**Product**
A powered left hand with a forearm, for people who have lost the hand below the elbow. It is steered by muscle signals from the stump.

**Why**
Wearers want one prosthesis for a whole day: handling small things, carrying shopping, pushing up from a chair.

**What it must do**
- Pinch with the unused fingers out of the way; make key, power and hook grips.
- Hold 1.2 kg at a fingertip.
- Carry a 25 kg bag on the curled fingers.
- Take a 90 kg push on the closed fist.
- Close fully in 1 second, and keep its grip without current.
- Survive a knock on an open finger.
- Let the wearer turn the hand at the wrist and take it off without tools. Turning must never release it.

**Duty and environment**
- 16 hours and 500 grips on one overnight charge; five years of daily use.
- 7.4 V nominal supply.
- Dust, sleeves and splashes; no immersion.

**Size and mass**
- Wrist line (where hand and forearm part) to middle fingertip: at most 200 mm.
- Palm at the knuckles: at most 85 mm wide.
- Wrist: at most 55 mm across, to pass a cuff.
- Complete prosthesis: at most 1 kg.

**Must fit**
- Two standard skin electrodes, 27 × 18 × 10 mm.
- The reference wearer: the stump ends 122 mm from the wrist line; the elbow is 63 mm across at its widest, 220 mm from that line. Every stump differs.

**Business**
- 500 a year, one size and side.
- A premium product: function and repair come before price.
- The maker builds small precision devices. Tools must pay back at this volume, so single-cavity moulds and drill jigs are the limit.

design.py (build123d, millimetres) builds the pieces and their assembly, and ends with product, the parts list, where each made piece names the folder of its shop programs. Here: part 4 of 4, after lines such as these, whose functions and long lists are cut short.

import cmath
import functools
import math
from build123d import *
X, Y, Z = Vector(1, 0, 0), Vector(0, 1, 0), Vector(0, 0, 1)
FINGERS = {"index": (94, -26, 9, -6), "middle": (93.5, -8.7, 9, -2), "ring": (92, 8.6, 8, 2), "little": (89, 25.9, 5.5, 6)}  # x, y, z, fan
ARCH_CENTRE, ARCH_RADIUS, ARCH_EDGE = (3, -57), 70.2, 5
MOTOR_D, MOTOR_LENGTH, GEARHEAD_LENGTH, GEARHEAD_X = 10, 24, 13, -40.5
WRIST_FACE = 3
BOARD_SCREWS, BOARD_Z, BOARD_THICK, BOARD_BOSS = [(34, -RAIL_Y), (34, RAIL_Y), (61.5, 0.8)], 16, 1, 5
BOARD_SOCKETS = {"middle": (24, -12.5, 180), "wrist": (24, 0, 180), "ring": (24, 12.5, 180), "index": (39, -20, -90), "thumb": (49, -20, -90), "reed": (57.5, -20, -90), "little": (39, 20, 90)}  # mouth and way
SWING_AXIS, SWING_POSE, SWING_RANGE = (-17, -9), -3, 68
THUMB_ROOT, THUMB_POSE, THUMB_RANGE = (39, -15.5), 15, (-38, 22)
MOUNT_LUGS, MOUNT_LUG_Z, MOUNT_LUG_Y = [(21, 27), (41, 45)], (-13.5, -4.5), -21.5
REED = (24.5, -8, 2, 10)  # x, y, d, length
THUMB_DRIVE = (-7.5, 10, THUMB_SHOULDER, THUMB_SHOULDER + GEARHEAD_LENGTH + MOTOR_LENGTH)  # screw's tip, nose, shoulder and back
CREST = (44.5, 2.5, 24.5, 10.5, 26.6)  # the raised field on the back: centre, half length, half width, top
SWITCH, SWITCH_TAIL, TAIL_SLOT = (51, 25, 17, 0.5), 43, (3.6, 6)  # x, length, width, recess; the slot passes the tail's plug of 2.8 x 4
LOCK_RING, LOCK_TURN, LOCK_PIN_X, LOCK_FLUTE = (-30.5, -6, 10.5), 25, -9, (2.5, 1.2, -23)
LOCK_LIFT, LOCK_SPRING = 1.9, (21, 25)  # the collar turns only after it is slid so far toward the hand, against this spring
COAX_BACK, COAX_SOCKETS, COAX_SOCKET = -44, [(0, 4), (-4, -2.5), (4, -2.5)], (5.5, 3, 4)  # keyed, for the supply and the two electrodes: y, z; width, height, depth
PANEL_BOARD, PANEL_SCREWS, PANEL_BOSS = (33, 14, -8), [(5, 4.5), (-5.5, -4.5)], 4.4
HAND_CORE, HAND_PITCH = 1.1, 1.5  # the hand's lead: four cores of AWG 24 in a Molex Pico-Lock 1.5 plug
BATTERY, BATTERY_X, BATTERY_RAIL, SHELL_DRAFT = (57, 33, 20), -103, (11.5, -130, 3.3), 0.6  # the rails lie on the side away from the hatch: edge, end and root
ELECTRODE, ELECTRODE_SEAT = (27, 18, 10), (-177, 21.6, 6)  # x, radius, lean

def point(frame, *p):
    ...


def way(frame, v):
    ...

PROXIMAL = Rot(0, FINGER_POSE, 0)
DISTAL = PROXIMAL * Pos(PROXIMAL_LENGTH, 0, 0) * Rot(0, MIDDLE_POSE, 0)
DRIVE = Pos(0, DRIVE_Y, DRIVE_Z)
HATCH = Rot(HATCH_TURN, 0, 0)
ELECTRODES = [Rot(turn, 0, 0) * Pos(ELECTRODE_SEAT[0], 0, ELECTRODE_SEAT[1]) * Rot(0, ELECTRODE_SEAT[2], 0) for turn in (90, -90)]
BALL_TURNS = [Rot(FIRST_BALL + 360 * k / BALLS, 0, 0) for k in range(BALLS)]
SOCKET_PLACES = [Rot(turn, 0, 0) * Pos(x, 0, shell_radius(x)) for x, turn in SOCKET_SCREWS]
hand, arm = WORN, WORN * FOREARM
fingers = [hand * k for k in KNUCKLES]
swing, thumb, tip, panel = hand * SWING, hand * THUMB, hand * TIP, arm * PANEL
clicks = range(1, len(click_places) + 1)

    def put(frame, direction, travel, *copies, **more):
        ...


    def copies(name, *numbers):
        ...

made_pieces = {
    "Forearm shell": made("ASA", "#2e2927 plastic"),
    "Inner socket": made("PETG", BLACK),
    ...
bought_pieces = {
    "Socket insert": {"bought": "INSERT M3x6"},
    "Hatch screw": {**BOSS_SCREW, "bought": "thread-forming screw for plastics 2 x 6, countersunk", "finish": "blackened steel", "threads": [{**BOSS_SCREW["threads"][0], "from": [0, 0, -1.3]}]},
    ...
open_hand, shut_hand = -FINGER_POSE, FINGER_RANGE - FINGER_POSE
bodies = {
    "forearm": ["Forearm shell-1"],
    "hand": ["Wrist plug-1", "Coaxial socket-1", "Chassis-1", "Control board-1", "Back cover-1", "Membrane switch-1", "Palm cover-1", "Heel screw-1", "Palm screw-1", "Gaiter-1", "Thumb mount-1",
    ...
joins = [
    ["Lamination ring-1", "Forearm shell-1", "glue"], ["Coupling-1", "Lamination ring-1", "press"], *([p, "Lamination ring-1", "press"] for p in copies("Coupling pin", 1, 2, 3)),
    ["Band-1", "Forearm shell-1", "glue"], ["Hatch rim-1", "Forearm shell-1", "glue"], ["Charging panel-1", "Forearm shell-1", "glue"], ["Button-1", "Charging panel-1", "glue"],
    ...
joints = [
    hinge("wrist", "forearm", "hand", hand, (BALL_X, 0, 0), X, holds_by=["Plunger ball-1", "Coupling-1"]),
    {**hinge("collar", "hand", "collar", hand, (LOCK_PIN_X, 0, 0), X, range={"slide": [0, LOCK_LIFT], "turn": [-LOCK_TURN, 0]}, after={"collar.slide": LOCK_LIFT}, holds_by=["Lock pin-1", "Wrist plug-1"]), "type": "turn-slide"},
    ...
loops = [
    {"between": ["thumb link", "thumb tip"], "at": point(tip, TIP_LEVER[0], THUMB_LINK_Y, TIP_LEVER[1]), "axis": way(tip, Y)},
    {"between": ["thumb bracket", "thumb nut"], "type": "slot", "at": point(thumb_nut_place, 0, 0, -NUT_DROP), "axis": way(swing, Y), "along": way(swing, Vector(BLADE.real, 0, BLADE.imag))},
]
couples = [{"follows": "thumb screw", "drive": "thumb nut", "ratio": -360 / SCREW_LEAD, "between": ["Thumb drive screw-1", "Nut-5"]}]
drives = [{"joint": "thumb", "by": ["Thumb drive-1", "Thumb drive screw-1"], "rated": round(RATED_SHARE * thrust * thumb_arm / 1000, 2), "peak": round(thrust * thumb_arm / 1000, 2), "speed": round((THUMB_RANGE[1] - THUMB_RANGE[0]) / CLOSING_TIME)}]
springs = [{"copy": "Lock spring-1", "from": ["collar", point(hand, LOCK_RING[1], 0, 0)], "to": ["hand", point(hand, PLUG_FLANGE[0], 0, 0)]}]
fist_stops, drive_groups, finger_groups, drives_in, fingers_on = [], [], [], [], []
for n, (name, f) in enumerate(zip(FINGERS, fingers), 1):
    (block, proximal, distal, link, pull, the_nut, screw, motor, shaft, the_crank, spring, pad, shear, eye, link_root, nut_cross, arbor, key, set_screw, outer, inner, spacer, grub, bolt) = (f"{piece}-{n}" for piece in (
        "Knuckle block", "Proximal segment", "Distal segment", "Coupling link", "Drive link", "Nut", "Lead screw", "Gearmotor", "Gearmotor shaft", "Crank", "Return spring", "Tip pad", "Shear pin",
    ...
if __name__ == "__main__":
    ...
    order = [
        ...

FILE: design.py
        # The hand's lead is plugged into the panel before this is bonded, the battery's leads from the open elbow end. The electrodes' leads are fed ahead of the socket;
        # they and the hand's lead hang 15 mm out of the wrist, and are plugged into the coaxial plug there, in the open. It is pushed home and screwed on from the wrist,
        # and the slack is laid in loops through the hatch. For a new socket or battery it comes out the same way, and is unplugged
        {"group": "forearm", "steps": [
            {"put": ["Forearm shell-1"]}, put(hand, X, 26, "@ring"), put(hand, -X, 170, "Battery-1"), put(panel, Z, 12, "@panel"), put(arm, Z, 60, "Band-1"), put(arm * HATCH, Z, 8, "Hatch rim-1"),
            put(hand, -X, 105, "@socket"), *(put(arm * p, Z, 8, f"Socket screw-{n}") for n, p in enumerate(SOCKET_PLACES, 1)), put(hand, X, 30, "Coaxial plug-1"), put(hand, X, 22, *copies("Connector screw", 1, 2)),
            put(arm * HATCH, Z, 8, "Hatch-1"), put(arm * HATCH, Z, 10, *copies("Hatch screw", 1, 2))]},
        {"put": ["@hand"]},
        # The collar is slid and turned to its free end, the hand is plugged in while the balls sink into the flutes, and the collar is turned back until it snaps home
        put(hand, -X, 22, "@forearm", aside={f"Wrist ball-{n}": way(hand * turn, Z * -1.1) for n, turn in enumerate(BALL_TURNS, 1)}),
    ]

    def at(frame, p, direction, body="hand"):
        return [body, point(frame, p), way(frame, Vector(direction).normalized())]

    def plugged(name):
        x, y, turn = BOARD_SOCKETS[name]
        return at(hand * Pos(x, y, BOARD_Z + BOARD_THICK + 1.5) * Rot(0, 0, turn), (0, 0, 0), -X)

    def motor_lead(name, *route):
        start = at(fingers[list(FINGERS).index(name)] * DRIVE, (GEARHEAD_X - GEARHEAD_LENGTH - MOTOR_LENGTH, 0, 0), -X)
        return {"d": 1, "finish": "grey plastic", "through": [start, *(at(hand, *r) for r in route), plugged(name)]}

    def forearm_lead(d, finish, *stations):
        return {"d": d, "finish": finish, "through": [at(*s, "forearm") for s in stations]}

    # Supply: the two cells give 7.4 V and 5 A at most through their protection, the fuse F1 and the load switch Q1 of the panel board, which the button
    # turns on and off; that cuts all drives. The adapter's 12 V come in at the magnetic contact. The charger U3 fills the cells with 0.5 A to 8.4 V, only while
    # their thermistor reads 0 to 50 C, and lights the red lamp; Q3, behind a suppressor and a divider, holds the hand and the electrodes off for as long as the adapter is on.
    # The battery's lead has a two-way plug (J1), the hand's a four-way plug of a finer pitch (J2) with two cores a pole, 2.5 A each, so that they can't be swapped.
    # A four-pole coaxial connector takes plus, minus and the two electrode signals through the wrist. On the control board 7.4 V feed three dual H-bridges
    # DRV8833, each bridge limited to the motor's stall current of 1 A by its shunt. A regulator gives 3.3 V to the radio controller and the beeper, 3 mA at rest;
    # the controller wakes the bridges, and switches the encoders' 40 mA on by Q1, only while a digit moves. 16 hours at rest take 90 mAh, 500 grips 650 more.
    # Index and middle: U2. Ring and little: U3. Thumb: U4. Each has one flat six-core lead for motor and encoder, with its own plug; the thumb's has
    # slack under the gaiter. Reed switch and membrane switch have two-core leads to inputs of the controller. The electrodes take 7.4 V, 1 mA from the
    # coaxial plug by flat three-core leads with plugs. There are no brakes: the lead screws lock themselves. At power-up each nut finds its datum at a quarter of the stall current.
    cores, battery_end = [("red plastic", 1), ("black plastic", -1)], BATTERY_X - BATTERY[0] / 2

    def coax(n, beside=0):
        return arm, (COAX_BACK + COAX_SOCKET[2], COAX_SOCKETS[n][0] + beside, COAX_SOCKETS[n][1]), X

    def hand_lead(core, place):
        """From the panel board, round a service loop, to the coaxial plug, where the cores lie side by side."""
        y, gathered = place * HAND_PITCH, place * HAND_CORE
        return forearm_lead(HAND_CORE, core, (panel, (PANEL_BOARD[0] / 2, y, PANEL_BOARD[2] - 1), X), (arm, (-55, y, 19.5), X), (arm, (-49, y, 15.5), -Z), (arm, (-55, y, 11.5), -X),
                            (arm, (-70, y, 8), -Z), (arm, (-62, gathered, 4), X), coax(0, gathered))

    def switch_lead(core, side):
        """From the switch through its slot, round a service loop over the board, to its socket."""
        x, y, z = SWITCH_TAIL, CREST[1], 22.6
        loop = [((x + 1, y + side / 2, CREST[4] - SWITCH[3] + 0.2), -Z), ((x + 4, y + side / 2, z), X), ((x + 16, y + side / 2, z), X), ((x + 21 + side / 2, y - 5, z), -Y),
                ((x + 16, y - 10 - side / 2, z), -X), ((x + 4, y - 10 - side / 2, z), -X), ((x + side / 2, y - 4, z), Y), ((x + side / 2, y, BOARD_Z + BOARD_THICK + 1), -Z)]
        return {"d": 0.5, "finish": core, "through": [at(hand, *station) for station in loop]}

    cables = [
        motor_lead("index", ((14.5, -17, 11), Z), ((18.5, -18, 14.5), X), ((30, -22.5, 14.5), (1, -0.4, 0)), ((36, -25, 16.5), (1, 0, 0.6))),
        motor_lead("middle", ((13, -5.6, 12), Z), ((16.5, -9, 17.8), (1, -1, 0.5))),
        motor_lead("ring", ((11.6, 6.3, 11.5), Z), ((16, 9, 17.8), (1, 0.9, 0.5))),
        motor_lead("little", ((9.3, 18.3, 7.7), Z), ((13.5, 18.5, 11.5), X), ((29, 23, 13), (1, 0.3, 0.2)), ((36, 24.7, 16.5), (1, 0, 0.6))),
        {"d": 1, "finish": "grey plastic", "through": [
            at(thumb, (THUMB_DRIVE[3], -2.5, -12.5), (1, 0, 0.3), "thumb"), at(thumb, (THUMB_DRIVE[3] + 2.3, -2.5, -9.8), Z, "thumb"), at(thumb, (THUMB_DRIVE[3] - 0.5, -2.5, -7), -X, "thumb"), at(thumb, (18, -2.5, -8), -X, "thumb"),
            at(thumb, (7.5, -3, -1), (-0.4, 0, 1), "thumb"), at(hand, (46.8, -15, -14), Z), at(hand, (47.5, -22, -4.5), (0, -1, 0.3)), at(hand, (47, -29.5, 3), Z), at(hand, (48, -29, 12), Z), plugged("thumb")]},
        {"d": 0.8, "finish": "red plastic", "through": [
            at(hand, (*REED[:2], MOUNT_LUG_Z[1] + REED[2] / 2), -Y), at(hand, (28, -23, -2), (1, -1, 0.4)), at(hand, (39, -30.7, 6), (1, -0.1, 0.4)), at(hand, (52, -31, 11), (1, 0, 0.5)), at(hand, (57, -27, 16.5), (0.2, 1, 0.8)), plugged("reed")]},
        *(switch_lead(core, side) for core, side in cores),
        {"d": 2, "finish": "black rubber", "through": [at(hand, (WRIST_FACE, 0, 3), X), at(hand, (11, 0.5, 11), Z), at(hand, (19, 0, 18.5), X), plugged("wrist")]},
        *(forearm_lead(1.3, core, (arm, (battery_end, y, 7), -X), (arm, (-138, y, 12), (-1, 0, 1.2)), (arm, (-141, y, 19), Z), (panel, (-PANEL_BOARD[0] / 2, y, PANEL_BOARD[2] - 1), X)) for core, y in cores),
        forearm_lead(0.8, "yellow plastic", (arm, (battery_end, 4, 7), -X), (arm, (-139, 4, 13), (-1, 0, 1.2)), (arm, (-143, 2, 21), Z), (panel, (-PANEL_BOARD[0] / 2, 0, PANEL_BOARD[2] + BOARD_THICK + 1.5), X)),
        *(hand_lead(core, -side * place) for core, side in cores for place in (0.5, 1.5)),
        *(forearm_lead(1, "grey plastic", (arm * p, (ELECTRODE[0] / 2, 0, 7.5), X), (arm, (-110, side * 21, 0), X), (arm, (-55, side * 19.5, -2.5), X), (arm, (-50, side * 15.5, -2.5), Y * -side), (arm, (-56, side * 11.5, -2.5), -X),
                       (arm, (-70, side * 7.5, -2.5), Y * -side), (arm, (-62, side * 4, -2.5), X), coax(n)) for n, (p, side) in enumerate(zip(ELECTRODES, (-1, 1)), 1)),
    ]

    def grip(index, others, thumb_flexion):
        return {"index": index, "middle": others[0], "ring": others[1], "little": others[1], "thumb": thumb_flexion}

    product = {
        "name": "Myoelectric left hand with forearm",
        "yearly": 500,
        "pieces": {**{name: {"folder": name.lower().replace(" ", "_"), **piece} for name, piece in made_pieces.items()}, **bought_pieces},
        "bodies": bodies,
        "joins": joins,
        "joints": joints,
        "loops": loops,
        "couples": couples,
        "followers": [{"joint": "detent", "between": ["Thumb plunger ball-1", "Swing bracket-1"], "toward": -1}, *({"joint": f"click {n}", "between": [f"Plunger ball-{n}", "Coupling-1"], "toward": -1} for n in clicks)],
        "stops": [{"joint": "thumb swing", "at": 0, "between": ["Swing bracket-1", "Opposed stop-1"]}, {"joint": "thumb swing", "at": -SWING_RANGE, "between": ["Swing bracket-1", "Lateral stop-1"]},
                  {"joint": "thumb", "at": THUMB_RANGE[1], "between": ["Thumb stop-1", "Swing bracket-1"]}, *fist_stops,
                  *({"joint": f"collar.{move}", "at": at, "between": ["Lock pin-1", "Wrist plug-1"]} for move, at in (("turn", 0), ("turn", -LOCK_TURN), ("slide", 0), ("slide", LOCK_LIFT)))],
        "springs": springs,
        "slings": [["Gaiter-1", "hand", "thumb"]],  # its cuff is stretched behind the sleeve's bead and bedded in silicone adhesive; it unfolds, and stops nothing
        "bends": [["Gaiter-1", c] for c in ("Swing bracket-1", "Root pin-5", "Thumb link-1", "Nut-5", "Nut pin-5", "Thumb drive screw-1")],
        "cables": cables,
        "drives": drives,
        "tools": [{"on": "Tip pad-1", "at": point(fingers[0] * DISTAL, 30, 0, 0), "payload_kg": 1.2}],
        "order": order,
        "show": [
            {"move": {"thumb": -30}, "seconds": 0.45},
            {"move": grip(open_hand, (open_hand, open_hand), -30), "seconds": 0.9},
            {"move": {**grip(-39, (-39, -5), -1), "wrist": 45}, "seconds": 0.9},  # tripod grip
            {"move": {**grip(open_hand, (open_hand, open_hand), -30), "wrist": 0}, "seconds": 0.9},
            {"move": {"thumb swing": -SWING_RANGE}, "seconds": 0.6},
            {"move": grip(-20, (-15, -10), 10), "seconds": 0.9},  # key grip
            {"move": grip(0, (0, 0), -25), "seconds": 0.6},
            {"move": {"thumb swing": 0}, "seconds": 0.6},
            {"move": {"thumb": 0}, "seconds": 0.4},  # power grip
        ],
        "stands": False,
        "mounted": ["Inner socket-1"],  # on the wearer's stump
        "carries": [{"on": copies("Proximal segment", 1, 2, 3, 4), "newtons": 245}],  # a bag of 25 kg in the hook grip
        "spec": {
            "grams": 800, "volts": 7.4, "run_hours": 16,
            "loads": [{"on": f"Proximal segment-{n}", "newtons": 220, "way": way(hand, -X), "at": point(f * PROXIMAL, ARCH_CENTRE[0], 0, ARCH_CENTRE[1] + ARCH_RADIUS)} for n, f in enumerate(fingers, 1)],  # 90 kg on the fist
        },
    }
